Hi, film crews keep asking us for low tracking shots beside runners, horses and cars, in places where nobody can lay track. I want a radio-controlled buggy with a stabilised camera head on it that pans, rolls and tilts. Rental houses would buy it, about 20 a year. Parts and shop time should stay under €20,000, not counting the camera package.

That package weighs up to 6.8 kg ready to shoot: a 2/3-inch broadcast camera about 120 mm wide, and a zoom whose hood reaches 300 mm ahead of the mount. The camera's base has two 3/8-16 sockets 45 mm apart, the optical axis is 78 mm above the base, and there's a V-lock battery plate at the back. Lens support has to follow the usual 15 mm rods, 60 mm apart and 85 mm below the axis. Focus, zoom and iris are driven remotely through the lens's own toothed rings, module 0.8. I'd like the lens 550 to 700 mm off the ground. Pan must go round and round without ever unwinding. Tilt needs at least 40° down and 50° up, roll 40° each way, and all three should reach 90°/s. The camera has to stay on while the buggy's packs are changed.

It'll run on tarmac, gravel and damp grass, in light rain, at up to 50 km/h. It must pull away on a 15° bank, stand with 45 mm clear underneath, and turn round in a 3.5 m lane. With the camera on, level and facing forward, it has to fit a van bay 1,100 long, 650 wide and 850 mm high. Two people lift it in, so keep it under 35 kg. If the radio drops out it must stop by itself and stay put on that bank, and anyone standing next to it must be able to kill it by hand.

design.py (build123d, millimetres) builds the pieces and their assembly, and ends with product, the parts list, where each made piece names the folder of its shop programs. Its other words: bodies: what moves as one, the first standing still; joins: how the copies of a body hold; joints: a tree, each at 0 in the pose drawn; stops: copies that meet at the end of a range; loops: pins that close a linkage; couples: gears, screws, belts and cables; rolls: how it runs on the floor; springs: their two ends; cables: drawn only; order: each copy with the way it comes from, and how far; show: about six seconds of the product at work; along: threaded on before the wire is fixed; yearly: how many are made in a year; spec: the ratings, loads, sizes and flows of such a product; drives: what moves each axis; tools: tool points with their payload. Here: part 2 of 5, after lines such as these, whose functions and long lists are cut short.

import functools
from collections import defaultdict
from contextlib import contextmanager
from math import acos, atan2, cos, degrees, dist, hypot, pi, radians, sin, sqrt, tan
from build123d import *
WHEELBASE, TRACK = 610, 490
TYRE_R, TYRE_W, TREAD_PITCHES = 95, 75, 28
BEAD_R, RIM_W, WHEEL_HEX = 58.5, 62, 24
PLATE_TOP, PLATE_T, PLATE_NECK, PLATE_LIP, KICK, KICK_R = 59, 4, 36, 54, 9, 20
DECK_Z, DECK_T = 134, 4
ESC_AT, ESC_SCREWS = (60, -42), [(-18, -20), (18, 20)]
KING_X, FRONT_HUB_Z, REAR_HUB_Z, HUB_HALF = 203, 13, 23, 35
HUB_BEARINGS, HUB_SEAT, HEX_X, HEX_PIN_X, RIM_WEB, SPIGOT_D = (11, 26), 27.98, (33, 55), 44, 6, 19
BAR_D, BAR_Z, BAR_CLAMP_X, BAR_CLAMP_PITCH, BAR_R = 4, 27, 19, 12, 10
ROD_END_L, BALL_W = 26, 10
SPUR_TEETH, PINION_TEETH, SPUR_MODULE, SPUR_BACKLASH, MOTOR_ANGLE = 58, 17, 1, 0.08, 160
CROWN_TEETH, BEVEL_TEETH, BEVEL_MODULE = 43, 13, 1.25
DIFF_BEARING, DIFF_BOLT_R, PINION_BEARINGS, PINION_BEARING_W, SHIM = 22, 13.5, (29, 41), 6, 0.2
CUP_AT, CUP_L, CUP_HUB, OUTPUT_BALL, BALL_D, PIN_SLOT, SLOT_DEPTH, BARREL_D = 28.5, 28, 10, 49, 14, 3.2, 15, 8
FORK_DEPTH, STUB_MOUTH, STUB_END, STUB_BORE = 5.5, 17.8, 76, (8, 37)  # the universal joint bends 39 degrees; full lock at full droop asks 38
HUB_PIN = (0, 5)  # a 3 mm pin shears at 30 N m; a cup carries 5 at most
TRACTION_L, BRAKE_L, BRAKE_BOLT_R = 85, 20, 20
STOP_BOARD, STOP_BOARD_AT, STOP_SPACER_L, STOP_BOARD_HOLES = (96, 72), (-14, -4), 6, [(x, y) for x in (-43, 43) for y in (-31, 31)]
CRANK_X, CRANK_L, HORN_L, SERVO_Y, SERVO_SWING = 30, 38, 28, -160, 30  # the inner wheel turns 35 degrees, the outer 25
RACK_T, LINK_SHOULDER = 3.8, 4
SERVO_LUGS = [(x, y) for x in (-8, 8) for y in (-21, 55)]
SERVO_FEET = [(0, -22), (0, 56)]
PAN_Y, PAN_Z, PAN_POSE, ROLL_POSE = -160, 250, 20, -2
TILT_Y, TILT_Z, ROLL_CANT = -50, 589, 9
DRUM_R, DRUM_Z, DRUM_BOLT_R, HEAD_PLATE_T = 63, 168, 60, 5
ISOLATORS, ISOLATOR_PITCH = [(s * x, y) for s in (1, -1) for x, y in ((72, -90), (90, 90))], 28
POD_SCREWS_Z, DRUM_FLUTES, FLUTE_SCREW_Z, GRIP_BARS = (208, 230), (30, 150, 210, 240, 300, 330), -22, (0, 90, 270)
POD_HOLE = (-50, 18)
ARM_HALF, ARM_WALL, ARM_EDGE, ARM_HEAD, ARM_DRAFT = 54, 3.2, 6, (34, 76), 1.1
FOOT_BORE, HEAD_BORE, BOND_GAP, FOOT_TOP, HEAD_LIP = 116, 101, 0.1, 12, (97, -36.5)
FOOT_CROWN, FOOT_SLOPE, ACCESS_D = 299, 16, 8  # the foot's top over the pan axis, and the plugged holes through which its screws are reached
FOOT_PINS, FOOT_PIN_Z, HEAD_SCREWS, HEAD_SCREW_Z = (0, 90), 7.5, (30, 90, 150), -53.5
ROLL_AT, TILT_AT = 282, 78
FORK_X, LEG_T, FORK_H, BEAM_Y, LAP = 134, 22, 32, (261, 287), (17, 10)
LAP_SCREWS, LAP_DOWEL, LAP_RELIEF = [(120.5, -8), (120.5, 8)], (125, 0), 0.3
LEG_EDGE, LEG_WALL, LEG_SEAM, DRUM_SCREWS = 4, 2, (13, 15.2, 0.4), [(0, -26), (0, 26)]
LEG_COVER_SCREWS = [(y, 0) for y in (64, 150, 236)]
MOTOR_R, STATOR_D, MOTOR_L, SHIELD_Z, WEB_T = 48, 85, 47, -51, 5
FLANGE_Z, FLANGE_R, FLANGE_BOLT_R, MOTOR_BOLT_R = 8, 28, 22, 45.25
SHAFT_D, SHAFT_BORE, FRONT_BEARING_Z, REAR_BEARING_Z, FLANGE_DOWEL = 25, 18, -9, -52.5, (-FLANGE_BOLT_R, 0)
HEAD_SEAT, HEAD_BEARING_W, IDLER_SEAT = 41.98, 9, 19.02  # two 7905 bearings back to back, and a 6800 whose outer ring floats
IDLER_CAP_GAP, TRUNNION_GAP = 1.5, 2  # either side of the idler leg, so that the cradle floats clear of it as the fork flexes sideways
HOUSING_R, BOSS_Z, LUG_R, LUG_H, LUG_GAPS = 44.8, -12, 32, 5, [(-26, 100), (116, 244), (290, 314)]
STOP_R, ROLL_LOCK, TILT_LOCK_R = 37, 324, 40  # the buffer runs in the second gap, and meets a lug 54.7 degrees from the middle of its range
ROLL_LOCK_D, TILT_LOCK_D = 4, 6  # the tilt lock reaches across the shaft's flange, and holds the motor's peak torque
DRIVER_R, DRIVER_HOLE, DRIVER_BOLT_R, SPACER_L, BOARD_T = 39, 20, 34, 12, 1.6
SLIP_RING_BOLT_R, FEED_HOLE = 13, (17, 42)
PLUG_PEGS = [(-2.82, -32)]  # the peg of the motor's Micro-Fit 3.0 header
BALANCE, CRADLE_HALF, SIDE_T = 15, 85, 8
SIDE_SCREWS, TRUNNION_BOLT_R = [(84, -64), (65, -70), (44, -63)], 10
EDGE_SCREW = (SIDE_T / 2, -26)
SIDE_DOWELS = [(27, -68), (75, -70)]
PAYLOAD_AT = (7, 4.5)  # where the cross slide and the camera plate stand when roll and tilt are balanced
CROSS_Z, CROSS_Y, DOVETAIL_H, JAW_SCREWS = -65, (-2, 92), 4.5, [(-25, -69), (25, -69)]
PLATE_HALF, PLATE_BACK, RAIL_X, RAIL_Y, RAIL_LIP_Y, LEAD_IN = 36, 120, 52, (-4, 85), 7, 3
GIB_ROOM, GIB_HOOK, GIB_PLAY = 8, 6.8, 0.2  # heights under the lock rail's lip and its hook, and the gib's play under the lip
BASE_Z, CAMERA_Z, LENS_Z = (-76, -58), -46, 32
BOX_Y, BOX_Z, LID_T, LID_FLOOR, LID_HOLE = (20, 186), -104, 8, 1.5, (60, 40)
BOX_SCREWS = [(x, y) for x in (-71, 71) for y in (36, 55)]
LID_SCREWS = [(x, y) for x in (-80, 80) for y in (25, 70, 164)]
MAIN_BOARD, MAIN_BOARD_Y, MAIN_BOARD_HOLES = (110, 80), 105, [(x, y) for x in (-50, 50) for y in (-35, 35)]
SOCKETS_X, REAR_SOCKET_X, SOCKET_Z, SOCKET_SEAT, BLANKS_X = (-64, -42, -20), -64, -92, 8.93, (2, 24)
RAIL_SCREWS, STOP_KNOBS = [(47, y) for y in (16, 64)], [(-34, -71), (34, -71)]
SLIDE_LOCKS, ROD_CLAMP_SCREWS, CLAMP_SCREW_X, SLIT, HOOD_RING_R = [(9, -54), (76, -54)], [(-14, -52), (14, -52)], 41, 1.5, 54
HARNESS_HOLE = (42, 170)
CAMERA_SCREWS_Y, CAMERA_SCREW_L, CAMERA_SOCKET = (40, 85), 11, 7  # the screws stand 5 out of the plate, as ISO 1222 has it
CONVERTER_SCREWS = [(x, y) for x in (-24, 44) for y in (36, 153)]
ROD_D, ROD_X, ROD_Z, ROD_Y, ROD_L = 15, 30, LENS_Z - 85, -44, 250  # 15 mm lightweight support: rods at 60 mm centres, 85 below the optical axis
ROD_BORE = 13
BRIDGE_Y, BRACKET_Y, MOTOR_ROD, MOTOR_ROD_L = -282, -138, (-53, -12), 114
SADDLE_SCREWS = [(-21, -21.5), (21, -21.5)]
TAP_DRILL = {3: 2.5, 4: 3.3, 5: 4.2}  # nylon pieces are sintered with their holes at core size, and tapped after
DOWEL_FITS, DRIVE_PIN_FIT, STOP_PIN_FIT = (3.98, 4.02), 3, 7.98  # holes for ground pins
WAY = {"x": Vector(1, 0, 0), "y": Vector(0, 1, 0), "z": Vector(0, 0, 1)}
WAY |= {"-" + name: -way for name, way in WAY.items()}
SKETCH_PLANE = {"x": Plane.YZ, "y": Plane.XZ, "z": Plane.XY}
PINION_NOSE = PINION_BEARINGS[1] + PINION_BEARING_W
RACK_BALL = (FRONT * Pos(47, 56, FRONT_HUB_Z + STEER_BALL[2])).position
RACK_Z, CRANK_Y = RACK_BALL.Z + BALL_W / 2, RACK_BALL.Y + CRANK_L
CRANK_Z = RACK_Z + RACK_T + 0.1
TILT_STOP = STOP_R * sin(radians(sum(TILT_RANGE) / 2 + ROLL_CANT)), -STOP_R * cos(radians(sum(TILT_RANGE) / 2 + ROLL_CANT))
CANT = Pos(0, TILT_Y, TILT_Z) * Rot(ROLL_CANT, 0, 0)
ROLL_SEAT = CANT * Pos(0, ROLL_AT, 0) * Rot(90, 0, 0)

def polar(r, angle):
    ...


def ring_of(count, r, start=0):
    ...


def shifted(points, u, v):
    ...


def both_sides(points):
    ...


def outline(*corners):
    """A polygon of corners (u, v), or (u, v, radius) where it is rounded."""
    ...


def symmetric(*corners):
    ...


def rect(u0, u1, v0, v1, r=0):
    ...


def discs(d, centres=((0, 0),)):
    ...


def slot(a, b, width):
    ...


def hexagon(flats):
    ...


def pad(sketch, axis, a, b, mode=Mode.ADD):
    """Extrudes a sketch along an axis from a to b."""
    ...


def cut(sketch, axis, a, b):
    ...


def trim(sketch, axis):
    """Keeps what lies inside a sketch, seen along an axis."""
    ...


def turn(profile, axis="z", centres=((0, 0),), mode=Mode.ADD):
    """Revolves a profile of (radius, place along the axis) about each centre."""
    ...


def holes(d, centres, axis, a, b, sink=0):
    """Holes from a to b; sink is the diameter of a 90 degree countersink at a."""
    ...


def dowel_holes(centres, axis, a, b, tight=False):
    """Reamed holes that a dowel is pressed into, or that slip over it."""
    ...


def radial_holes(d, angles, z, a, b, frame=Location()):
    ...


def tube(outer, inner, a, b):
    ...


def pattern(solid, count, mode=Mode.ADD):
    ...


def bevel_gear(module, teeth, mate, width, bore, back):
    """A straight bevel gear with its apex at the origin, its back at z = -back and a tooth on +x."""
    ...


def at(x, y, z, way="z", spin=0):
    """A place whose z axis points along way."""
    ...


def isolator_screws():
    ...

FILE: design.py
# ================================================================ Wheel: z runs outward from the kingpin

def make_stub_axle():
    with BuildPart() as part:
        turn([(0, -4.5), (9.5, -4.5), (10, -4), (10, 10), (9.3, 10), (9.3, HUB_BEARINGS[0]), (7.5, HUB_BEARINGS[0]), (7.5, 53), (7, 53.5), (4.8, 53.5), (4.8, 58), (6, 58), (6, STUB_END - 1.2), (4.8, STUB_END), (0, STUB_END)])
        holes(BALL_D + 0.2, [(0, 0)], "z", -4.5, 8.5, sink=STUB_MOUTH)
        holes(STUB_BORE[0], [(0, 0)], "z", 0, STUB_BORE[1])
        holes(DRIVE_PIN_FIT, [(0, 0)], "x", -11, 11)
        holes(4, [(0, HEX_PIN_X)], "y", -8, 8)
    return part.part


def make_bearing_spacer():  # carries the wheel nut's force from one inner ring to the other
    with BuildPart() as part:
        tube(18, 15.1, HUB_BEARINGS[0] + 7, HUB_BEARINGS[1])
    return part.part


def make_wheel_hex():  # 24 mm wheel hexagon of one-fifth scale cars; its spigot passes the rim, so that the nut tightens on metal
    with BuildPart() as part:
        pad(discs(SPIGOT_D), "z", HEX_X[0], HEX_X[1] + RIM_WEB)
        pad(hexagon(WHEEL_HEX), "z", HEX_X[0] + 6, HEX_X[1])
        holes(15.03, [(0, 0)], "z", HEX_X[0], HEX_X[1] + RIM_WEB, sink=15.6)
        holes(4, [(0, HEX_PIN_X)], "y", -13, 13)
    return part.part


def make_wheel_nut():  # the axle's thread runs two pitches past the nylon ring, into the closed crown
    with BuildPart() as part:
        pad(discs(31), "z", 0, 4)
        pad(hexagon(WHEEL_HEX), "z", 4, 16.5)
        turn([(0, 0), (6, 0), (6, 10), (8, 10), (8, 15.6), (0, 15.6)], mode=Mode.SUBTRACT)
    return part.part


def make_rim():
    middle, web, bore = TRACK / 2 - KING_X, HEX_X[1], SPIGOT_D / 2 + 0.1
    a, b = middle - RIM_W / 2, middle + RIM_W / 2
    with BuildPart() as part:
        turn([(56.5, a), (62, a), (62, a + 2), (BEAD_R, a + 2), (BEAD_R, b - 2), (62, b - 2), (62, b + 2, 1.5), (52, b + 2, 1), (51, b - 5), (47, web + 8), (19, web + RIM_WEB), (bore, web + RIM_WEB), (bore, web - 12),
              (17, web - 12), (19, web + 1), (48, web + 3), (56, web + 1), (56, a + 3)])
        cut(hexagon(WHEEL_HEX + 0.2), "z", web - 12, web)
        pattern(pad(outline((21, 0, 1), (43, -10, 1.5), (43, 10, 1.5)), "z", web - 2, b, Mode.PRIVATE), 6, Mode.SUBTRACT)
        pattern(pad(outline((*polar(30, 30), 0.8), (*polar(44, 23), 1), (*polar(44, 37), 1)), "z", web - 2, b, Mode.PRIVATE), 6, Mode.SUBTRACT)
        cut(discs(4.4, ring_of(12, 56)), "z", b, b + 2)
    return part.part


def make_tyre():
    w, bead = TYRE_W / 2, RIM_W / 2 - 2
    section = lambda half: [*half, *[(r, -z, *rest) for r, z, *rest in reversed(half)]]
    blocks = [[(-8, 3), (-3, 1), (2, 4), (7, 2), (9, 9), (3, 14), (-1, 11), (-6, 12)],
              [(4, 19), (10, 15), (14, 19), (13, 27), (13.5, 38), (4.5, 38), (3, 28), (9.5, 24), (3.2, 26)],
              [(-3, 19), (0.5, 18), (1, 38), (-2, 38)]]
    with BuildPart() as pitch:
        for block in blocks:
            pad(outline(*block), "x", 80, TYRE_R + 1)
            pad(outline(*[(10 - y, -z) for y, z in block]), "x", 80, TYRE_R + 1)
        turn(section([(81, w - 4), (82, w - 0.3), (TYRE_R - 7, w - 1.5), (TYRE_R - 3.5, w - 5), (TYRE_R - 1.5, w - 11.5), (TYRE_R, 14.5)]), mode=Mode.INTERSECT)
    with BuildPart() as part:
        turn(section([(BEAD_R, bead), (62.3, bead), (62.3, w - 3), (66, w - 3), (66.5, w - 1.5), (74, w, 20), (TYRE_R - 10, w - 3), (TYRE_R - 6, w - 8), (TYRE_R - 3.5, 14.5)]))
        for r, proud in ((68, -0.3), (71, 0.2)):  # rings on the sidewall
            tube(2 * r + 2, 2 * r, -w - proud, w + proud)
        pattern(pitch.part, TREAD_PITCHES)
        turn(section([(BEAD_R, bead - 5), (66, bead - 3), (74, w - 5), (TYRE_R - 10, w - 8), (TYRE_R - 7, 12)]), mode=Mode.SUBTRACT)
    return part.part


# ================================================================ Steering

def make_steering_post():
    shoulder, length = CRANK_Z - 0.05 - PLATE_TOP, DECK_Z - PLATE_TOP
    with BuildPart() as part:
        turn([(0, 0), (5, 0), (5.5, 0.5), (5.5, shoulder), (3.97, shoulder), (3.97, length - 0.4), (3.6, length), (0, length)])
        holes(4, [(0, 0)], "z", 0, 12)
        holes(4, [(0, 0)], "z", length, length - 12)
    return part.part


def bellcrank(sketch, pivots):
    height = DECK_Z - CRANK_Z - 0.1
    with BuildPart() as part:
        pad(sketch, "z", 0, 6)
        pad(discs(14), "z", 6, height)
        holes(8, [(0, 0)], "z", height, 0, sink=8.6)
        holes(4, pivots, "z", 0, 6)
    return part.part


def make_servo_bellcrank():
    return bellcrank(outline((-8, 8, 7), (-5, -CRANK_L - 5, 4), (5, -CRANK_L - 5, 4), (7.5, -7.5, 6), (HORN_L + 5, -5, 4), (HORN_L + 5, 5, 4)), [(0, -CRANK_L), (HORN_L, 0)])


def make_idler_bellcrank():
    return bellcrank(symmetric((5, -CRANK_L - 5, 4), (8.5, 8, 7)), [(0, -CRANK_L)])


def make_steering_rack():
    with BuildPart() as part:
        pad(slot((-RACK_BALL.X, 0), (RACK_BALL.X, 0), 12), "z", 0, RACK_T)
        holes(5.05, both_sides([(CRANK_X, 0)]), "z", 0, RACK_T)
        holes(4.5, both_sides([(RACK_BALL.X, 0)]), "z", 0, RACK_T)
    return part.part


def make_drag_link():
    ends = [(0, 0), (0, SERVO_Y - CRANK_Y)]
    with BuildPart() as part:
        pad(slot(*ends, 12), "z", 0, RACK_T)
        holes(5.05, ends, "z", 0, RACK_T)
    return part.part


def make_servo_mount():
    top = CRANK_Z - 20 - PLATE_TOP
    with BuildPart() as part:
        pad(rect(-18, 18, -28, 62, 3), "z", 0, top)
        cut(rect(-15.3, 15.3, -16.3, 50.3), "z", 0, top)
        cut(rect(-12, 46, 8, top + 10, 6), "x", -18, 18)
        holes(TAP_DRILL[4], SERVO_LUGS, "z", top, top - 14)
        holes(TAP_DRILL[4], SERVO_FEET, "z", 0, 14)
    return part.part


# ================================================================ Drive of the pan, roll and tilt axes

def make_motor_housing():  # the lugs on its face are the end stops of roll and tilt; their lock screws enter the two slots
    bore, seat = STATOR_D / 2 + 0.025, HEAD_SEAT / 2
    with BuildPart() as lugs:
        tube(2 * HOUSING_R, 2 * LUG_R, -LUG_H, 0)
        for a, b in LUG_GAPS:
            cut(outline((0, 0), polar(90, a), polar(90, (a + b) / 2), polar(90, b)), "z", -LUG_H, 0)
        for angle, d in ((ROLL_LOCK, ROLL_LOCK_D), (270 + ROLL_CANT, TILT_LOCK_D)):
            cut(slot((0, 0), polar(50, angle), d + 0.5), "z", -LUG_H, 0)
    with BuildPart() as part:
        turn([(seat + 0.3, 0), (25, 0), (25, -LUG_H), (HOUSING_R, -LUG_H), (HOUSING_R, -31), (MOTOR_R, -34), (MOTOR_R, -MOTOR_L), (bore + 0.3, -MOTOR_L), (bore, 0.3 - MOTOR_L), (bore, -15),
              (41.5, -15), (41.5, FRONT_BEARING_Z), (24, FRONT_BEARING_Z), (24, BOSS_Z), (18.8, BOSS_Z), (18.8, FRONT_BEARING_Z), (seat, FRONT_BEARING_Z), (seat, -0.3)])
        add(lugs.part)
        holes(3, ring_of(6, MOTOR_BOLT_R), "z", -MOTOR_L, 11 - MOTOR_L)
    return part.part


def make_end_shield():
    spigot, seat, shoulder = STATOR_D / 2, HEAD_SEAT / 2, REAR_BEARING_Z + HEAD_BEARING_W
    with BuildSketch() as windows:
        for angle in (30, 150, 270):
            SlotArc(Edge.make_three_point_arc(*[polar(33, angle + side) for side in (-32, 0, 32)]), 13)
    with BuildPart() as part:
        turn([(18.8, shoulder + 2), (24, shoulder + 2), (24, -44), (spigot - 0.5, -44), (spigot, -44.5), (spigot, -MOTOR_L), (MOTOR_R, -MOTOR_L), (MOTOR_R, SHIELD_Z), (26, SHIELD_Z),
              (24.5, REAR_BEARING_Z), (seat + 0.3, REAR_BEARING_Z), (seat, REAR_BEARING_Z + 0.3), (seat, shoulder), (18.8, shoulder)])
        holes(3.4, ring_of(6, MOTOR_BOLT_R), "z", SHIELD_Z, -MOTOR_L)
        holes(3, ring_of(3, DRIVER_BOLT_R, 90), "z", SHIELD_Z, -44)
        cut(windows.sketch, "z", SHIELD_Z, -44)
    return part.part


def make_hollow_shaft():
    r, bore = SHAFT_D / 2, SHAFT_BORE / 2
    with BuildPart() as part:
        turn([(bore, -59), (r - 0.6, -59), (r, -58.4), (r, 0), (14.6, 0), (14.6, 1), (FLANGE_R, 1), (FLANGE_R, FLANGE_Z - 0.5), (FLANGE_R - 0.5, FLANGE_Z), (r - 0.02, FLANGE_Z),
              (r - 0.02, FLANGE_Z + 1.5), (r - 0.5, FLANGE_Z + 2), (bore, FLANGE_Z + 2)])
        cut(slot((0, -32), (0, -20), 4), "y", r - 2, r + 1)
        holes(4, ring_of(4, FLANGE_BOLT_R, 45), "z", FLANGE_Z, 1)
        dowel_holes([FLANGE_DOWEL], "z", FLANGE_Z, 1, tight=True)
    return part.part


def make_rotor_hub():
    r, rear = SHAFT_D / 2 + 0.015, REAR_BEARING_Z + HEAD_BEARING_W + SHIM
    with BuildPart() as part:
        turn([(r, rear), (14.6, rear), (14.6, -40), (18.5, -40), (18.98, -39.5), (18.98, -33), (16.5, -33), (16.5, -20), (18.98, -20), (18.98, -14), (21, -14), (21, BOSS_Z - 0.6), (14.6, BOSS_Z - 0.6),
              (14.6, FRONT_BEARING_Z), (r + 0.3, FRONT_BEARING_Z), (r, FRONT_BEARING_Z - 0.3)])
        cut(rect(-2, 2, 0, 14.7), "z", rear, FRONT_BEARING_Z)
    return part.part


def make_shaft_nut():  # clamps both inner rings and the rotor hub, and carries the encoder ring
    with BuildPart() as part:
        turn([(SHAFT_D / 2, REAR_BEARING_Z), (14.6, REAR_BEARING_Z), (14.6, -54), (20, -54), (20, -57), (14.98, -57), (14.98, -59), (SHAFT_D / 2, -59)])
        holes(2, ring_of(4, 17.5, 10), "z", -57, -54)  # for a pin spanner
    return part.part


def drive_cover(profile):
    """A cover on the three outer spacers of a drive."""
    seat = SHIELD_Z - 2 * SPACER_L - BOARD_T
    with BuildPart() as part:
        turn([(0, seat), *profile, (41, seat - 2.4), (26, seat - 2.4), (24, seat - 3.4), (0, seat - 3.4)])
        holes(3.4, ring_of(3, DRIVER_BOLT_R, 90), "z", seat, seat - 3)
    return part.part


def make_roll_cover():
    return drive_cover([(47, -76.6), (47, -72), (49, -72), (49, -76.6), (52, -76.6), (52, -79, 1.5)])


def make_tilt_cover():
    return drive_cover([(53, -76.6, 5), (53, -56.3), (55, -56.3), (55, -79, 7)])


# ================================================================ Pan base and arm

def make_head_plate():
    with BuildPart() as part:
        front, rear = ([(18, 68, 30), (38, 59, 8), (x - 6, 111, 3), (x + 6, 111, 3), (x + 6, 69, 3), (60, 36, 8), (68, 16, 30)] for x, _ in ISOLATORS[:2])
        pad(symmetric(*[(x, -y, r) for x, y, r in front], *rear[::-1]), "z", 0, HEAD_PLATE_T)
        holes(5.5, ring_of(6, DRUM_BOLT_R), "z", 0, HEAD_PLATE_T, sink=11.2)
        holes(4.5, shifted(isolator_screws(), 0, -PAN_Y), "z", HEAD_PLATE_T, 0, sink=8.96)
        holes(3, ring_of(3, SLIP_RING_BOLT_R), "z", 0, HEAD_PLATE_T)
        holes(17, [(0, 0), FEED_HOLE], "z", 0, HEAD_PLATE_T)
    return part.part


def make_pan_drum():
    foot, web, r = DRUM_Z - PAN_Z, SHIELD_Z - WEB_T, DRUM_R
    grooves = [point for z in (-15, -9, -4) for point in ((r, z), (r - 1, z), (r - 1, z + 2), (r, z + 2))]
    with BuildPart() as part:
        turn([(55, foot), (r + 3, foot), (r + 3, foot + 9), (r, foot + 12), (r, -56), (r - 1, -56), (r - 1, -52), (r, -52), *grooves, (r, 0), (r - 4.5, 0), (r - 4.5, SHIELD_Z + 2), (MOTOR_R + 0.05, SHIELD_Z + 2),
              (MOTOR_R + 0.05, SHIELD_Z), (40.5, SHIELD_Z), (40.5, web), (55, web)])
        holes(5, ring_of(6, DRUM_BOLT_R), "z", foot, foot + 13)
        holes(3.4, ring_of(6, MOTOR_BOLT_R), "z", web, SHIELD_Z)
        pattern(pad(outline((*polar(44, 7), 4), (*polar(60, 7), 4.5), (*polar(61, 22), 50), (*polar(61, 38), 50), (*polar(60, 53), 4.5), (*polar(44, 53), 4)), "z", foot, web, Mode.PRIVATE), 6, Mode.SUBTRACT)
        holes(7, [POD_HOLE], "z", web, SHIELD_Z + 2)
        radial_holes(3, DRUM_FLUTES, FLUTE_SCREW_Z, r - 5, r)
        holes(4, [(0, z - PAN_Z) for z in POD_SCREWS_Z], "x", -r, 5 - r)
        holes(9, [(0, sum(POD_SCREWS_Z) / 2 - PAN_Z)], "x", -r, 5 - r)
        flute = pad(slot((0, -48), (0, -28), 4), "x", r - 1, r + 1, Mode.PRIVATE)
        add([flute.moved(Rot(0, 0, angle)) for angle in DRUM_FLUTES], mode=Mode.SUBTRACT)
    return part.part


def make_grip_ring():
    r = DRUM_R + 0.03
    with BuildPart() as part:
        tube(2 * r + 4.5, 2 * r, -59, -50)
        pattern(pad(rect(r + 1, r + 3, -1.5, 1.5), "z", -56, -52, Mode.PRIVATE), 60)
        bar = pad(rect(r + 0.02, r + 3.5, -3, 3, 1), "z", -69, -24, Mode.PRIVATE)
        add([bar.moved(Rot(0, 0, angle)) for angle in GRIP_BARS])
    return part.part


def make_display_pod():
    screws = [(0, z) for z in POD_SCREWS_Z]
    with BuildPart() as part:
        pad(outline((-55, 190), (-70, 194, 3), (-102, 214, 3), (-102, 266, 3), (-70, 254, 3), (-55, 246)), "y", -20, 20)
        cut(outline((-50, 193), (-69, 197), (-99, 216), (-99, 261), (-70, 251), (-50, 240)), "y", -15, 17)
        pad(discs(11, screws), "x", -100, -55)
        pad(outline((-99, 251.5, 1), (-76, 251.5, 1), (-76, 255, 1), (-99, 263.5, 1)), "y", -21.5, -20)
        pad(rect(-74, -66, 226, 244, 2), "y", -22, -20)
        cut(discs(2 * DRUM_R), "z", 180, 270)
        cut(discs(2 * DRUM_R + 7), "z", 180, PAN_Z - 49.7)
        holes(4.5, screws, "x", -102, -55)
        holes(8, screws, "x", -102, -DRUM_R - 8)
        cut(rect(-96, -76, 222, 250), "y", -20, -17)
        cut(rect(-96, -85, 253, 257, 1), "y", -21.5, -20.5)
        holes(5, [(-86, 243)], "y", -20, -14)
        holes(8, [(0, 255)], "x", -102, -96)
    return part.part


def arm_side(inset):
    """The pan arm's outline from the side, drawn in by inset."""
    head = lambda depth, along: tuple((CANT * Pos(0, ROLL_AT + depth, along)).position)[1:]
    up = (-sin(radians(ROLL_CANT)), cos(radians(ROLL_CANT)))
    inner, outer = [(-70, 275), (0, FOOT_CROWN), (133, 337), (226, 413), head(ARM_HEAD[0], -56)], [(-70, 252), (0, 254.5), (165, 304), (263, 393), head(ARM_HEAD[1], -56)]
    with BuildSketch(mode=Mode.PRIVATE) as side:
        with BuildLine():
            skins = []
            for points, start, way in ((inner, (0.93, 0.37), inset), (outer, (1, 0), -inset)):
                curve = Spline(*points, tangents=[start, up], mode=Mode.PRIVATE)
                skins.append(Spline(*[Vector(p) + curve.tangent_at(Vector(p)).cross(WAY["z"]) * way for p in points], tangents=[start, up]))
            Polyline(skins[0] @ 1, head(ARM_HEAD[0] + inset, 70), head(ARM_HEAD[1] - inset, 70), skins[1] @ 1)
            Line(skins[0] @ 0, skins[1] @ 0)
        make_face()
    return side.sketch


def arm_band(wall):
    """The curved band of the pan arm, or the room inside its wall, with draft from the middle plane."""
    half, nose, draft = ARM_HALF - wall, DRUM_R - wall, 70 * tan(radians(ARM_DRAFT))
    with BuildSketch() as plan:
        with BuildLine():
            ThreePointArc((-nose, 0), (0, -nose), (nose, 0))
            Polyline((half, 130), (half, 400), (-half, 400), (-half, 130))
            for s in (1, -1):
                Spline((s * nose, 0), (s * half, 130), tangents=[(0, 1), (0, 1)])
        make_face()
    with BuildPart() as corners:
        pad(rect(-70, 70, 0, 90), "z", -100, 0)
        cut(discs(2 * half), "z", -100, 0)
    sections = [arm_side(wall + inset).moved(Pos(x, 0, 0) * Plane.YZ.location) for x, inset in ((-70, draft), (0, 0), (70, draft))]
    with BuildPart() as part:
        loft(sections, ruled=True)
        trim(plan.sketch, "z")
        add(corners.part.moved(ROLL_SEAT), mode=Mode.SUBTRACT)
        creases = [edge for edge in part.edges() if len(normals := [f.normal_at(edge @ 0.5) for f in part.faces() if edge in f.edges()]) == 2 and normals[0].dot(normals[1]) < 0.8]
        fillet(creases, ARM_EDGE - wall)
    return part.part


@functools.cache
def arm_outside():
    band = arm_band(0)
    with BuildPart() as part:
        add(band)
        pad(discs(FOOT_BORE + 2 * ARM_WALL), "z", PAN_Z + 1, PAN_Z + 20)
    return part.part


@functools.cache
def arm_core():
    """The hollow of the arm with the seats of its two inserts, which run on outside as the core's prints."""
    room = arm_band(ARM_WALL)
    with BuildPart() as ring:
        pad(discs(2 * ARM_HALF + 1), "z", -100, 0)
        cut(slot((-22, -65), (22, -65), 11), "y", -60, 0)
    with BuildPart() as bore:
        turn([(0, -100), (HEAD_BORE / 2, -98), (HEAD_BORE / 2, HEAD_LIP[1]), (HEAD_LIP[0] / 2, HEAD_LIP[1]), (HEAD_LIP[0] / 2, -12), (0, -10)])
    with BuildPart() as part:
        add(room)
        cut(discs(140), "z", PAN_Z, PAN_Z + FOOT_TOP + 3)
        add(ring.part.moved(ROLL_SEAT), mode=Mode.SUBTRACT)
        add(bore.part.moved(ROLL_SEAT))
        turn([(0, PAN_Z - 32), (FOOT_BORE / 2, PAN_Z - 30), (FOOT_BORE / 2, PAN_Z + FOOT_TOP), (FOOT_BORE / 2 - 2, PAN_Z + FOOT_TOP), (FOOT_BORE / 2 - 2, PAN_Z + 21), (0, PAN_Z + 30)])
    return part.part


def make_pan_arm():
    outside, core = arm_outside(), arm_core()
    with BuildPart() as part:
        add(outside)
        add(core, mode=Mode.SUBTRACT)
        holes(ACCESS_D, ring_of(4, FLANGE_BOLT_R, 45), "z", PAN_Z + 60, PAN_Z + 20)
        radial_holes(3, FOOT_PINS, PAN_Z + FOOT_PIN_Z, 50, 66)
        radial_holes(3.4, HEAD_SCREWS, HEAD_SCREW_Z, 45, 56, ROLL_SEAT)
    return part.part


def make_foot_insert():  # bonded and pinned against a shoulder in the arm; z = 0 is the face of the pan drive
    r, top = FOOT_BORE / 2 - BOND_GAP, FOOT_TOP
    with BuildPart() as part:
        turn([(SHAFT_D / 2, top), (SHAFT_D / 2, FLANGE_Z + 0.4), (SHAFT_D / 2 + 0.4, FLANGE_Z), (r - 8, FLANGE_Z), (r - 3, 1), (r, 1), (r, top - 1), (r - 1, top)])
        holes(4.5, ring_of(4, FLANGE_BOLT_R, 45), "z", FLANGE_Z, top)
        dowel_holes([FLANGE_DOWEL], "z", FLANGE_Z, top)
        radial_holes(3, FOOT_PINS, FOOT_PIN_Z, r - 5.4, r)
    return part.part


def make_head_insert():  # bonded and screwed against a shoulder in the arm; the roll drive stands on its web
    r, seat, web, front = HEAD_BORE / 2 - BOND_GAP, MOTOR_R + 0.05, SHIELD_Z - WEB_T, HEAD_LIP[1]
    with BuildPart() as part:
        turn([(r, front - 0.4), (r - 0.4, front), (seat + 0.5, front), (seat, front - 0.5), (seat, SHIELD_Z), (40.5, SHIELD_Z), (40.5, web), (r, web)])
        radial_holes(3, HEAD_SCREWS, HEAD_SCREW_Z, 40, r)
        holes(3.4, ring_of(6, MOTOR_BOLT_R), "z", web, SHIELD_Z)
    return part.part



def make_fork_beam():
    front, back = BEAM_Y
    inner, flange = FORK_X - LEG_T, ROLL_AT - FLANGE_Z
    tip = inner + LAP[0] - LAP_RELIEF  # each leg seats on the shoulder, and the tongue ends clear of it
    with BuildPart() as part:
        pad(symmetric((18, -32, 14), (36, -FORK_H / 2, 10), (tip, -FORK_H / 2), (tip, FORK_H / 2), (36, FORK_H / 2, 10), (18, 32, 14)), "y", front, back)
        holes(2 * MOTOR_R + 3, [(0, 0)], "y", back, ROLL_AT - 1)
        holes(2 * FLANGE_R + 1, [(0, 0)], "y", back, flange)
        holes(SHAFT_D, [(0, 0)], "y", flange, front)
        holes(4.5, ring_of(4, FLANGE_BOLT_R, 45), "y", front, flange)
        holes(8, ring_of(4, FLANGE_BOLT_R, 45), "y", front, front + 7)
        holes(3, DRUM_SCREWS, "y", front, front + 10)
        cut(slot((0, 0), (70, 0), 11), "y", front, front + 7)
        for s in (1, -1):
            cut(rect(s * inner, s * 140, -20, 20), "y", front, back - LAP[1])
            cut(rect(s * 55, s * (inner - 4), -12, 12, 5.5), "y", front, front + 11)  # shallow, so that 15 x 32 of solid bar carries the twist
        cut(slot((100, 0), (125, 0), 11), "y", front, front + 9)
        holes(5.5, both_sides(LAP_SCREWS), "y", back, front, sink=11.2)
        dowel_holes(both_sides([LAP_DOWEL]), "y", back - LAP[1], back)
        dowel_holes([FLANGE_DOWEL], "y", flange, front)
        holes(STOP_PIN_FIT, [(-STOP_R, 0)], "y", back, front)
    return part.part


def make_roll_drum():  # shrouds the roll drive and closes the beam's cable channel
    front, end, inner = BEAM_Y[0], ROLL_AT + ARM_HEAD[0] - 2, FORK_X - LEG_T - 0.3
    with BuildPart() as part:
        turn([(0, front - 4), (40, front - 4), (ARM_HALF, front - 2, 8), (ARM_HALF, end), (ARM_HALF - 2.5, end), (ARM_HALF - 2.5, front, 6), (0, front)], "y")
        cut(rect(-70, 70, -FORK_H / 2 - 0.2, FORK_H / 2 + 0.2), "y", front, end)
        pad(rect(-inner, inner, -FORK_H / 2 - 0.2, FORK_H / 2 + 0.2), "y", front - 2, front)
        holes(3.4, DRUM_SCREWS, "y", front - 5, front)
        lock = at(0, ROLL_AT, 0, "-y", ROLL_LOCK)
        add(pad(discs(11, [(0, -LUG_H / 2)]), "x", MOTOR_R, 59, Mode.PRIVATE).moved(lock))
        radial_holes(TAP_DRILL[ROLL_LOCK_D], [0], -LUG_H / 2, MOTOR_R, 59, lock)
    return part.part


def fork_leg(sketch):
    """The left leg's body, from the beam to the tilt axis, with its channel and the rebate for its cover."""
    inner = FORK_X - LEG_T
    with BuildPart() as part:
        pad(sketch, "x", inner, FORK_X)
        fillet(part.faces().sort_by(Axis.X)[-1].edges(), LEG_EDGE)
        cut(rect(BEAM_Y[1] - LAP[1], 300, -20, 20), "x", inner, inner + LAP[0])
        cut(rect(58, BEAM_Y[0] - 3, -14, 14, 4.5), "x", inner, inner + 1.5)
        cut(rect(70, BEAM_Y[0] - 5, -13, 13, 5.5), "x", inner, FORK_X - LEG_WALL)
        cut(slot((BEAM_Y[0] - 12, 0), (BEAM_Y[0] + 5, 0), 8.5), "x", inner, inner + 10)
        holes(5, LAP_SCREWS, "y", BEAM_Y[1], BEAM_Y[0] + 1)
        dowel_holes([LAP_DOWEL], "y", BEAM_Y[1] - LAP[1], BEAM_Y[1] - LAP[1] - 6.5, tight=True)
        for y, z in LEG_COVER_SCREWS[1:]:
            pad(discs(7, [(y, z)]), "x", inner + 1.5, FORK_X - LEG_WALL)
        holes(3, LEG_COVER_SCREWS, "x", inner, inner + 11)
    return part.part


def make_idler_leg():
    h = FORK_H / 2
    with BuildPart() as part:
        add(fork_leg(outline((-h, -h, h - 0.5), (BEAM_Y[1], -h, 8), (BEAM_Y[1], h, 8), (-h, h, h - 0.5))))
        holes(IDLER_SEAT, [(0, 0)], "x", FORK_X, FORK_X - 17)
        holes(16, [(0, 0)], "x", FORK_X, FORK_X - LEG_T)
        cut(rect(*LEG_SEAM[:2], -h, h), "x", FORK_X - LEG_SEAM[2], FORK_X)
        cut(rect(17, 55, -13, 13, 5.5), "x", FORK_X - LEG_T, FORK_X - LEG_WALL)
    return part.part


def make_drive_leg():
    h, r = FORK_H / 2, 56
    with BuildSketch() as side:
        add(outline((0, -h), (BEAM_Y[1], -h, 8), (BEAM_Y[1], h, 8), (0, h)))
        Circle(r)
        fillet(side.vertices().filter_by_position(Axis.X, 50, 55), 20)
    with BuildPart() as part:
        add(fork_leg(side.sketch))
        holes(2 * MOTOR_R + 0.2, [(0, 0)], "x", FORK_X - LEG_T, FORK_X - WEB_T)
        holes(81, [(0, 0)], "x", FORK_X - LEG_T, FORK_X)
        holes(3.4, ring_of(6, MOTOR_BOLT_R, 30), "x", FORK_X - WEB_T, FORK_X)
        cut(slot((40, 7.5), (80, 7.5), 9), "x", FORK_X - LEG_T, FORK_X - LEG_WALL)
        cut(slot((36, 7.5), (49, 7.5), 9), "x", FORK_X - LEG_T, FORK_X)
    return part.part


def make_leg_cover():
    with BuildPart() as part:
        pad(rect(58.3, BEAM_Y[0] - 3.3, -13.7, 13.7, 4.5), "x", 0, 1.5)
        holes(3.4, LEG_COVER_SCREWS, "x", 0, 1.5)
    return part.part


def make_tilt_trunnion():  # z = 0 lies on the side plate
    bearing = FORK_X - 16 - CRADLE_HALF - BALANCE
    flange = FORK_X - LEG_T - TRUNNION_GAP - CRADLE_HALF - BALANCE
    with BuildPart() as part:
        turn([(0, -3), (4.5, -3), (4.98, -2.5), (4.98, 0), (15, 0), (15, flange - 1), (14, flange), (6.3, flange), (6.3, bearing), (5, bearing), (5, bearing + 4.5), (4.6, bearing + 4.9), (0, bearing + 4.9)])
        holes(5, [(0, 0)], "z", bearing + 5, bearing - 9)
        holes(4, ring_of(3, TRUNNION_BOLT_R), "z", 0, flange)
    return part.part


def make_idler_cap():  # clamps the bearing's inner ring to the trunnion, and covers its bore with a labyrinth gap
    with BuildPart() as part:
        turn([(2.75, -11), (6.3, -11), (6.3, -5), (9, -5), (9, IDLER_CAP_GAP), (12, IDLER_CAP_GAP), (12, IDLER_CAP_GAP + 1), (10.5, 3), (5, 3), (5, 1), (2.75, 1)])
    return part.part


# ================================================================ Cradle

def side_plate(lug):
    """x is along the tilt axis; the sketch is the cradle's (y, z)."""
    pad(outline(*lug, (73, -7, 4), (94, -36, 6), (117, -42, 2), (116, -48, 2), (92, -58, 6), (92, BASE_Z[0]), (15, BASE_Z[0])), "x", 0, SIDE_T)
    holes(4.5, SIDE_SCREWS, "x", 0, SIDE_T)


def make_idler_side_plate():
    with BuildPart() as part:
        side_plate([(14, -33, 5), (-15, -33, 3), (-15, 17, 3), (17, 17, 3), (17, -7, 5)])
        holes(10, [(0, 0)], "x", 0, SIDE_T)
        holes(4.5, ring_of(3, TRUNNION_BOLT_R, 90), "x", SIDE_T, 0, sink=8.96)
        dowel_holes(SIDE_DOWELS, "x", SIDE_T, SIDE_T - 4.5)
        holes(3, [EDGE_SCREW], "y", -15, -7)
        cut(outline((24, -15, 5), (69, -15, 5), (86, -40, 5), (82, -52, 5), (24, -52, 5)), "x", 3, SIDE_T)
    return part.part

def make_drive_side_plate():
    with BuildPart() as part:
        side_plate([(15, -45, 5), (0, -44, 8), (-27, -21, 15), (-TILT_LOCK_R - 6, -5, 5), (-TILT_LOCK_R - 6, 5, 5), (-16, 29, 15), (29, 29, 24), (29, -7, 5)])
        holes(SHAFT_D, [(0, 0)], "x", 0, SIDE_T)
        holes(4.5, ring_of(4, FLANGE_BOLT_R, 45), "x", 0, SIDE_T, sink=8.96)
        dowel_holes([*SIDE_DOWELS, FLANGE_DOWEL[::-1]], "x", 0, SIDE_T)
        holes(STOP_PIN_FIT, [TILT_STOP], "x", 0, SIDE_T)
        holes(TILT_LOCK_D, [(-TILT_LOCK_R, 0)], "x", 0, SIDE_T)
        cut(rect(0, 35, -4.5, 4.5), "x", 0, 4)  # the harness' way out of the shaft
        cut(outline((32, -15, 5), (69, -15, 5), (86, -40, 5), (82, -52, 5), (32, -52, 5)), "x", 0, SIDE_T - 3)
    return part.part


def make_cradle_base():  # its front edge is the fixed jaw of the cross slide
    half, (low, top), (front, back) = CRADLE_HALF - SIDE_T, BASE_Z, CROSS_Y
    lip = front + DOVETAIL_H
    with BuildPart() as part:
        pad(symmetric((52, -8, 3), (52, 20, 6), (half, 20), (half, back)), "z", low, top)
        cut(outline((front, CROSS_Z), (back, CROSS_Z), (back, top), (-8, top), (-8, top - 0.3), (lip, top - 0.3), (lip, CROSS_Z + DOVETAIL_H)), "x", -63, 63)
        cut(symmetric((26, -3, 6), (26, 10, 3), (44, 10, 5.5), (44, 22, 5.5)), "z", low, CROSS_Z - 3)
        cut(rect(-60, 60, 34, 78, 6), "z", low, top)
        holes(4, BOX_SCREWS, "z", low, top)
        holes(4, STOP_KNOBS, "y", -8, 5)
        holes(4, JAW_SCREWS, "y", back, 78)
        for s in (1, -1):
            holes(4, SIDE_SCREWS, "x", s * half, s * (half - 12))
            dowel_holes(SIDE_DOWELS, "x", s * half, s * (half - 7), tight=True)
    return part.part


def make_cross_slide():  # slides 12 to balance the roll axis
    (front, back), top = CROSS_Y, BASE_Z[1]
    rise = top - CROSS_Z
    with BuildPart() as part:
        pad(outline((front + 0.5, CROSS_Z), (back - 0.5, CROSS_Z), (back - 0.5, CROSS_Z + 0.5), (back - rise, top), (front + rise, top), (front + 0.5, CROSS_Z + 0.5)), "x", -RAIL_X, RAIL_X)
        cut(rect(-30, 30, 13, 77, 6), "z", CROSS_Z, top)
        holes(4, both_sides(RAIL_SCREWS), "z", CROSS_Z, top)
    return part.part


def make_cross_jaw():  # stands on its heel, and wedges the cross slide forward and down
    back, low, top = CROSS_Y[1], BASE_Z[0] + 0.5, BASE_Z[1] - 0.5
    lip, relief = back - DOVETAIL_H, 0.6
    with BuildPart() as part:
        pad(outline((back, low), (back + 6, low), (back + 6, top), (lip, top), (lip, CROSS_Z + DOVETAIL_H), (back + relief, CROSS_Z - relief), (back + relief, low + 1.5), (back, low + 1.5)), "x", -34, 34)
        holes(4.3, JAW_SCREWS, "y", back, back + 6)
    return part.part


def flank(rise):
    """A point on the right flank of the camera plate's 45 degree dovetail."""
    return rise - PLATE_HALF - 1.5, BASE_Z[1] + rise


def lead_in(side, low, top):
    """Sets a lip back from the cradle's edge, behind a funnel."""
    mouth = PLATE_HALF + LEAD_IN
    cut(outline((0, -10), (side * mouth, -10), (side * mouth, RAIL_LIP_Y, 5), (side * (mouth - 10), RAIL_LIP_Y + 10), (0, RAIL_LIP_Y + 10)), "z", low, top)


def slide_rail(side, inside):
    low, top = BASE_Z[1], BASE_Z[1] + 11
    pad(outline(*[(-side * x, z) for x, z in [(-RAIL_X, top), (-RAIL_X, low), *inside, (inside[-1][0], top)]]), "y", *RAIL_Y)
    lead_in(side, low, top)
    holes(4.5, [(side * x, y) for x, y in RAIL_SCREWS], "z", top, low, sink=8.96)


def make_lock_rail():  # its hooked lip keeps the gib in
    low = BASE_Z[1]
    with BuildPart() as part:
        slide_rail(-1, [(-43.5, low), (-43.5, low + GIB_ROOM), (-37, low + GIB_ROOM), (-37, low + GIB_HOOK), (-35, low + GIB_HOOK)])
        holes(4, SLIDE_LOCKS, "x", -RAIL_X, -43.5)
    return part.part


def make_gib():  # wedges the camera plate down and into the guide rail; the lock screws' tips stand in its two holes
    low, nose = BASE_Z[1], flank(5.5)
    step, top = low + GIB_HOOK - 2 * GIB_PLAY, low + GIB_ROOM - GIB_PLAY
    with BuildPart() as part:
        pad(outline((-42.5, low), flank(0), nose, (nose[0], step), (-39, step), (-39, top), (-42.5, top)), "y", RAIL_Y[0] + 1, RAIL_Y[1] - 1)
        lead_in(-1, low, top)
        holes(4.5, SLIDE_LOCKS, "x", -42.5, -41)
    return part.part


def make_guide_rail():
    with BuildPart() as part:
        slide_rail(1, [flank(0), flank(6)])
    return part.part


def make_camera_plate():  # slides 46 to balance the tilt axis
    low, back = BASE_Z[1], PLATE_BACK
    with BuildPart() as part:
        pad(symmetric((-PLATE_HALF, low), flank(1.5), flank(6.5), (-29.5, low + 6.5), (-29.5, CAMERA_Z)), "y", ROD_Y, back)
        trim(symmetric((PLATE_HALF, ROD_Y), (PLATE_HALF, back - LEAD_IN), (PLATE_HALF - LEAD_IN, back)), "z")
        cut(outline((back - LEAD_IN, low), (back, low), (back, low + LEAD_IN)), "x", -40, 40)
        cut(rect(-12, 12, -18, 110, 5.5), "z", low, low + 6)
        holes(10, [(0, y) for y in CAMERA_SCREWS_Y], "z", low, CAMERA_Z)  # for 3/8-16 UNC camera screws
        holes(4, ROD_CLAMP_SCREWS, "y", ROD_Y, ROD_Y + 13)
        for s in (1, -1):
            cut(slot((s * 20.5, -21), (s * 20.5, 106), 11), "z", low, CAMERA_Z)
    return part.part


def make_slide_stop():  # its tongue stands in the camera plate's groove
    top = BASE_Z[1] - 0.5
    with BuildPart() as part:
        x = PAYLOAD_AT[0]
        pad(outline((46, -84, 6), (46, top, 2), (x + 4, top, 1), (x + 4, top + 5, 1.5), (x - 4, top + 5, 1.5), (x - 4, top, 1), (-46, top, 2), (-46, -84, 6)), "y", -12, -8)
        holes(4.5, STOP_KNOBS, "y", -12, -8)
    return part.part


def rod_clamp(depth):
    """A bar with a slit bore for each lens rod, drawn shut from below."""
    pad(rect(-48, 48, ROD_Z - 11, ROD_Z + 11, 4), "y", -depth, 0)
    holes(ROD_D, both_sides([(ROD_X, ROD_Z)]), "y", -depth, 0, sink=ROD_D + 0.6)
    for s in (1, -1):
        cut(rect(s * ROD_X, s * 50, ROD_Z - SLIT / 2, ROD_Z + SLIT / 2), "y", -depth, 0)
    holes(3.4, both_sides([(CLAMP_SCREW_X, -depth / 2)]), "z", ROD_Z - 11, ROD_Z)
    holes(3, both_sides([(CLAMP_SCREW_X, -depth / 2)]), "z", ROD_Z, ROD_Z + 11)


def make_rod_clamp():
    with BuildPart() as part:
        rod_clamp(16)
        holes(4.5, ROD_CLAMP_SCREWS, "y", -16, 0)
    return part.part


def make_lens_bridge():
    with BuildPart() as part:
        rod_clamp(16)
        holes(10.05, [(0, -7)], "z", ROD_Z - 11, ROD_Z + 11)
        holes(4, [(0, ROD_Z)], "y", -16, -7)
        cut(discs(14, [(x, ROD_Z + z) for x in (-14.5, 14.5) for z in (-12, 12)]), "y", -16, 0)
    return part.part


def make_lens_post():
    top = LENS_Z - HOOD_RING_R - 6
    grooves = [point for z in (-81, -76.5, -72) for point in ((6.5, z), (5.5, z), (5.5, z + 2), (6.5, z + 2))]
    with BuildPart() as part:
        turn([(0, -84), (6, -84), (6.5, -83.5), *grooves, (6.5, ROD_Z - 13), (5, ROD_Z - 13), (5, top), (0, top)])
        holes(4, [(0, 0)], "z", top, top - 12)
    return part.part


def make_lens_saddle():
    low = LENS_Z - HOOD_RING_R - 6
    with BuildPart() as part:
        pad(symmetric((9, low, 3), (24, low + 5, 2), (24, low + 14)), "y", -6, 6)
        pad(discs(8, SADDLE_SCREWS), "y", -6, 6)
        cut(discs(2 * HOOD_RING_R, [(0, LENS_Z)]), "y", -6, 6)
        holes(TAP_DRILL[3], SADDLE_SCREWS, "y", -6, 6)
        holes(9, [(0, 0)], "z", low + 8, low + 5)
        holes(4.5, [(0, 0)], "z", low + 5, low, sink=8.96)
    return part.part


def make_motor_bracket():  # clamps the motor rod to the right lens rod
    span = dist(MOTOR_ROD, (-ROD_X, ROD_Z))
    with BuildPart() as part:
        pad(rect(-17, span + 17, -11, 11, 3), "z", 0, 12)
        holes(ROD_D, [(0, 0), (span, 0)], "z", 12, 0, sink=ROD_D + 0.6)
        for x, side in ((0, -1), (span, 1)):
            cut(rect(x, x + side * 20, -SLIT / 2, SLIT / 2), "z", 0, 12)
            holes(3.4, [(x + side * 11, 6)], "y", 11, 0)
            holes(3, [(x + side * 11, 6)], "y", 0, -11)
    return part.part


def make_lens_rod():
    with BuildPart() as part:
        tube(ROD_D, ROD_BORE, 0, ROD_L)
    return part.part


def make_motor_rod():
    with BuildPart() as part:
        tube(ROD_D, ROD_BORE, 0, MOTOR_ROD_L)
    return part.part


def make_rod_cap():  # keeps the lens motors on their rod
    with BuildPart() as part:
        pad(rect(-13, 12, -7.5, 7.5, 1), "z", 0, 4)
        turn([(0, 0), (ROD_BORE / 2 - 0.2, 0), (ROD_BORE / 2 - 0.2, -9), (ROD_BORE / 2 - 1, -10), (0, -10)])
    return part.part


def make_control_box():
    (front, back), top = BOX_Y, BASE_Z[0]
    boss = lambda y: [(82, y - 9, 6), (75, y - 4, 3), (75, y + 4, 3), (82, y + 9, 6)]
    with BuildPart() as part:
        pad(rect(-CRADLE_HALF, CRADLE_HALF, front, back, 3), "z", BOX_Z, top)
        cut(symmetric((75, front + 3, 5.5), (75, 30, 2), (82, 35, 6), *boss(70), (82, 154, 6), (75, 159, 2), (75, back - 3, 5.5)), "z", BOX_Z, top - 2)
        board = shifted(MAIN_BOARD_HOLES, 0, MAIN_BOARD_Y)
        pad(discs(7, board), "z", top - 8, top - 2)
        holes(3, board, "z", top - 8, top)
        holes(3, LID_SCREWS, "z", BOX_Z, BOX_Z + 11)
        holes(4.5, BOX_SCREWS, "z", top - 2, top)
        holes(17, [HARNESS_HOLE], "z", top - 2, top)
        holes(SOCKET_SEAT, [(x, SOCKET_Z) for x in SOCKETS_X + BLANKS_X], "y", front, front + 3)
        holes(SOCKET_SEAT, [(REAR_SOCKET_X, SOCKET_Z)], "y", back, back - 3)
    return part.part


def make_box_lid():
    low = BOX_Z - LID_T
    with BuildPart() as part:
        pad(rect(-CRADLE_HALF, CRADLE_HALF, *BOX_Y, 3), "z", low, BOX_Z)
        cut(rect(-90, 90, 169, 190), "z", low, BOX_Z - 2)
        cut(rect(-75, 75, BOX_Y[0] + 3, 166, 7), "z", low + LID_FLOOR, BOX_Z)
        for x, y in LID_SCREWS:
            cut(slot((x, y), (2 * x, y), 7), "z", low, low + 2)
        holes(3.4, LID_SCREWS, "z", low, BOX_Z)
        pad(discs(8, CONVERTER_SCREWS), "z", low, low + 4)
        holes(3, CONVERTER_SCREWS, "z", low, low + 4)
        holes(17, [LID_HOLE], "z", low, low + LID_FLOOR)
    return part.part


# ================================================================ Circuit boards

def make_axis_driver():
    with BuildPart() as part:
        tube(2 * DRIVER_R, DRIVER_HOLE, 0, BOARD_T)
        holes(3.2, ring_of(3, DRIVER_BOLT_R, 90), "z", 0, BOARD_T)
        holes(3, PLUG_PEGS, "z", 0, BOARD_T)
    return part.part


def bare_board(size, mounting):
    with BuildPart() as part:
        pad(rect(-size[0] / 2, size[0] / 2, -size[1] / 2, size[1] / 2), "z", 0, BOARD_T)
        holes(3.2, mounting, "z", 0, BOARD_T)
    return part.part


def make_main_board():
    return bare_board(MAIN_BOARD, MAIN_BOARD_HOLES)


def make_stop_board():
    return bare_board(STOP_BOARD, STOP_BOARD_HOLES)


# ================================================================ Standard parts

def thread(male, d, pitch, a, b, centre=(0, 0), axis="z"):
    ends = [SKETCH_PLANE[axis].from_local_coords(centre) + WAY[axis] * place for place in (a, b)]
    return {"male": male, "d": d, "pitch": pitch, "from": list(ends[0]), "to": list(ends[1])}


def tapped(d, centres, axis, a, b):
    return [thread(False, d, {3: 0.5, 4: 0.7, 5: 0.8, 9.525: 1.5875}[d], a, b, centre, axis) for centre in centres]


def turnbuckle_threads(centres):  # the lower end is left-handed
    half = centres / 2 - ROD_END_L + 12
    return [thread(True, 5, 0.8, side * half, side * (half - 16)) | {"left": side < 0} for side in (-1, 1)]


def make_screw(kind, d, length):
    """ISO 4762 cap, ISO 7380 button, ISO 10642 countersunk and ISO 4026 set screws."""
    r, cap = d / 2, {3: 2.75, 4: 3.5, 5: 4.25}[d]
    head = {"Cap": [(r, 0), (cap, 0), (cap, 0.9 * d), (cap - 0.1 * d, d)], "Button": [(r, 0), (0.95 * d, 0), (0.9 * d, 0.2 * d), (0.7 * d, 0.42 * d), (0.42 * d, 0.55 * d)],
            "Sunk": [(r, -0.62 * d), (1.12 * d, 0)], "Set": [(r, 0)]}[kind]
    top = head[-1][1]
    with BuildPart() as part:
        turn([(0, -length), (0.78 * r, -length), (r, 0.12 * d - length), *head, (0, top)])
        cut(hexagon({"Cap": 0.8, "Set": 0.5}.get(kind, 0.62) * d), "z", top, top - 0.42 * d)
    return part.part


def turned_part(profile):
    with BuildPart() as part:
        turn(profile)
    return part.part


def plain_ring(outer, inner, width, start=0):
    with BuildPart() as part:
        tube(outer, inner, start, start + width)
    return part.part


def make_pin(d, length):
    return turned_part([(0, 0), (0.4 * d, 0), (d / 2, 0.1 * d), (d / 2, length - 0.1 * d), (0.4 * d, length), (0, length)])


def make_spring_pin(d, length):  # drawn solid and nearly closed; free, it is 0.11 to 0.3 over its hole
    return make_pin(d + 0.04, length)


def make_lock_nut(d, flats, height, overall):
    with BuildPart() as part:
        pad(hexagon(flats), "z", 0, height)
        turn([(0, height), (0.47 * flats, height), (0.4 * flats, overall), (0, overall)])
        holes(d, [(0, 0)], "z", 0, overall)
    return part.part


def make_shoulder_screw(d, shoulder, head, thread_d, thread_l):
    with BuildPart() as part:
        turn([(0, 4), (head / 2 - 0.5, 4), (head / 2, 3.5), (head / 2, 0), (d / 2, 0), (d / 2, -shoulder), (thread_d / 2, -shoulder), (thread_d / 2, -shoulder - thread_l), (0, -shoulder - thread_l)])
        cut(hexagon(d / 2), "z", 4, 1.5)
    return part.part


def make_spacer(length, depth):
    with BuildPart() as part:
        pad(hexagon(5.5), "z", 0, length)
        pad(discs(3), "z", -6, 0)
        holes(3, [(0, 0)], "z", length, length - depth)
    return part.part


def make_thumb_screw(knob, length):
    with BuildPart() as part:
        turn([(0, -length), (2, -length), (2, 0), (4, 0), (4, 2), (knob / 2, 2), (knob / 2, 7), (knob / 2 - 1, 8), (knob / 4, 8), (knob / 4, 7), (0, 7)])
        cut(discs(1.2, ring_of(16, knob / 2 + 0.1)), "z", 2, 8)
        cut(hexagon(3), "z", 7, 4)
    return part.part


def make_star_knob():
    with BuildPart() as part:
        turn([(0, -12), (2, -12), (2, 0), (3.5, 0), (3.5, 4), (8, 4), (8, 8), (7, 9), (0, 9)])
        cut(discs(6, ring_of(5, 8)), "z", 4, 9)
    return part.part


def make_eye_screw():
    with BuildPart() as part:
        turn([(0, -20), (1.5, -20), (1.5, 0), (3, 0), (3, 2.5), (0, 2.5)])
        pad(discs(14, [(0, 8)]), "y", -1.5, 1.5)
        holes(8, [(0, 8)], "y", -2, 2)
    return part.part


def make_axis_lock(d, knob):
    with BuildPart() as part:
        turn([(0, -20), (d / 2 - 0.4, -20), (d / 2, -19.6), (d / 2, 0), (knob / 2, 0), (knob / 2, 2.6), (knob / 2 - 0.4, 3), (0, 3)])
        cut(discs(1.2, ring_of(16, knob / 2 + 0.1)), "z", 0, 3)
        cut(hexagon(3), "z", 3, 1)
    return part.part


def make_bar_collar():
    with BuildPart() as part:
        tube(10, BAR_D, 0, 5)
        holes(3, [(0, 2.5)], "y", 0, -5)
    return part.part


def make_grommet(d, length):
    return turned_part([(d / 2 - 1, -length - 1), (d / 2, -length - 1), (d / 2 + 0.5, -length), (d / 2, -length), (d / 2, 0), (d / 2 + 0.5, 0), (d / 2 + 0.5, 1), (d / 2 - 1, 1)])


def make_hole_plug():  # keeps the rain that runs down the pan arm out of the hollow shaft and the slip ring
    r = ACCESS_D / 2 + 0.6
    return turned_part([(0, -8), (r - 1, -8), (r, -5), (r, 0.8, 1), (0, 0.8)])


def make_rod_seal():
    with BuildPart() as part:
        Torus(3.9, 1)
    return part.part


def make_bladder():  # 2.4 cm3 of air, for 1 cm3 of rod and 0.4 of warm oil
    return turned_part([(0, 21.5), (8.3, 21.5), (8.7, 11), (12.3, 11), (12.3, 12.25), (9.5, 12.25), (9.1, 22.3), (0, 22.3)])


def make_shaft_key():
    with BuildPart() as part:
        pad(slot((0, -32), (0, -20), 4), "y", SHAFT_D / 2 - 2, SHAFT_D / 2 + 2)
    return part.part


def make_rod_end():
    with BuildPart() as part:
        pad(discs(15), "z", -3, 3)
        turn([(0, 5), (2.9, 6), (4.7, 11), (4.7, ROD_END_L), (0, ROD_END_L)], "x")
        Sphere(5.55, mode=Mode.SUBTRACT)
        holes(5, [(0, 0)], "x", ROD_END_L, ROD_END_L - 16)
    return part.part


def make_rod_end_ball():
    with BuildPart() as part:
        Sphere(5.5)
        pad(discs(6.6), "z", -BALL_W / 2, BALL_W / 2)
        trim(rect(-6, 6, -BALL_W / 2, BALL_W / 2), "y")
        holes(4.1, [(0, 0)], "z", -6, 6)
    return part.part


# ================================================================ Bought units of the car

def make_differential_case():
    half = [(4.03, 9), (4.03, CUP_AT), (7.1, CUP_AT), (7.5, CUP_AT - 0.5), (7.5, DIFF_BEARING - SHIM), (8.8, DIFF_BEARING - SHIM), (8.8, 15), (17, 15)]
    with BuildPart() as part:
        turn([(10.5, 9), *half, *[(r, -z) for r, z in reversed(half)], (10.5, -9)])
        holes(4, [(0, 0)], "x", -14, 14)
        holes(3, ring_of(4, DIFF_BOLT_R, 45), "z", -15, -5)
    return part.part


def make_side_gear():
    with BuildPart() as part:
        bevel_gear(1, 16, 10, 3, 0, 8.9)
        pad(discs(7.98), "z", -8, 0.3 - CUP_AT - CUP_HUB)
        holes(3, [(0, -CUP_AT - HUB_PIN[1])], "y", -4, 4)
    return part.part


def make_spider_gear():
    with BuildPart() as part:
        bevel_gear(1, 10, 16, 3, 4.05, 9.6)
    return part.part


def make_crown_wheel():
    with BuildPart() as part:
        bevel_gear(BEVEL_MODULE, CROWN_TEETH, BEVEL_TEETH, 7.5, 34.05, 15)
        tube(44, 18, -19, -15)
        holes(3.4, ring_of(4, DIFF_BOLT_R, 45), "z", -19, -15, sink=6.72)
    return part.part


def make_bevel_pinion():
    seat, end = SHIM - PINION_BEARINGS[0], 0.3 - PINION_NOSE - CUP_HUB
    with BuildPart() as part:
        bevel_gear(BEVEL_MODULE, BEVEL_TEETH, CROWN_TEETH, 7.5, 0, 28)
        turn([(0, -28), (6.3, -28), (6.3, seat), (5.005, seat), (5.005, 0.2 - PINION_NOSE), (3.99, 0.2 - PINION_NOSE), (3.99, end), (0, end)])  # the journal is 10 m5
        holes(3, [(0, -PINION_NOSE - HUB_PIN[1])], "y", -4, 4)
    return part.part


def make_traction_motor():
    fins = [point for z in range(14, 68, 6) for point in ((24.5, z), (23.3, z), (23.3, z + 3), (24.5, z + 3))]
    with BuildPart() as part:
        turn([(2.55, -2), (6.98, -2), (6.98, 0), (24.5, 0), *fins, (24.5, TRACTION_L - 1), (23.5, TRACTION_L), (2.55, TRACTION_L), (2.55, 70.1), (12.4, 70.1), (12.4, 11.9), (2.55, 11.9)])
        holes(4, ring_of(2, 15, MOTOR_ANGLE + 90), "z", 0, 8)
        holes(3, ring_of(3, BRAKE_BOLT_R), "z", TRACTION_L, TRACTION_L - 8)
    return part.part


def make_traction_rotor():
    end = TRACTION_L + 12
    with BuildPart() as part:
        turn([(0, -28), (2.49, -28), (2.49, 12), (12, 12), (12, 70), (2.49, 70), (2.49, end), (0, end)])
        for flat in ((-28, -12), (TRACTION_L + 2, end)):
            cut(rect(-3, 3, 2, 3), "z", *flat)
    return part.part


def make_brake():  # springs clamp its disc when the coil is off; z = 0 lies on the motor
    with BuildPart() as part:
        turn([(6, 0), (28, 0), (28, 2), (27, 2), (27, 8), (28, 8), (28, BRAKE_L, 1), (0, BRAKE_L), (0, 14), (6, 14), (6, 6.1), (17, 6.1), (17, 1.9), (6, 1.9)])
        holes(3.4, ring_of(3, BRAKE_BOLT_R), "z", 0, BRAKE_L)
    return part.part


def make_brake_disc():
    with BuildPart() as part:
        tube(33, 4.98, 2, 6)
        pad(rect(-3, 3, 2, 3), "z", 2, 6)
    return part.part


def make_servo():  # z = 0 is the underside of its lugs
    with BuildPart() as part:
        pad(rect(-15, 15, -16, 50, 2), "z", -38, 14)
        pad(rect(-14, 14, -26, 60, 2), "z", 0, 4)
        pad(discs(18), "z", 14, 19.9)
        holes(8.05, [(0, 0)], "z", 20, 6)
        holes(4.5, SERVO_LUGS, "z", 0, 4)
    return part.part


def make_servo_horn():
    with BuildPart() as part:
        pad(slot((0, 0), (HORN_L, 0), 11), "z", 20, 26)
        turn([(0, 6.1), (4, 6.1), (4, 20), (11, 20), (11, 31), (0, 31)])
        holes(4, [(HORN_L, 0)], "z", 20, 26)
    return part.part


def flanged_box(size, screws, hole):
    """A cased unit on a flange with screw holes."""
    w, l, h = size
    reach = [max(abs(c[k]) for c in screws) + 5 for k in (0, 1)]
    pad(rect(-max(w / 2, reach[0]), max(w / 2, reach[0]), -reach[1], reach[1], 3), "z", 0, 6)
    pad(rect(-w / 2, w / 2, -l / 2, l / 2, 2), "z", 6, h)
    holes(hole, screws, "z", 0, 8)


def make_speed_controller():
    with BuildPart() as part:
        flanged_box((50, 58, 40), ESC_SCREWS, 4)
        for x in range(-20, 21, 5):
            cut(rect(x - 1.5, x + 1.5, -16, 30), "z", 28, 40)
    return part.part
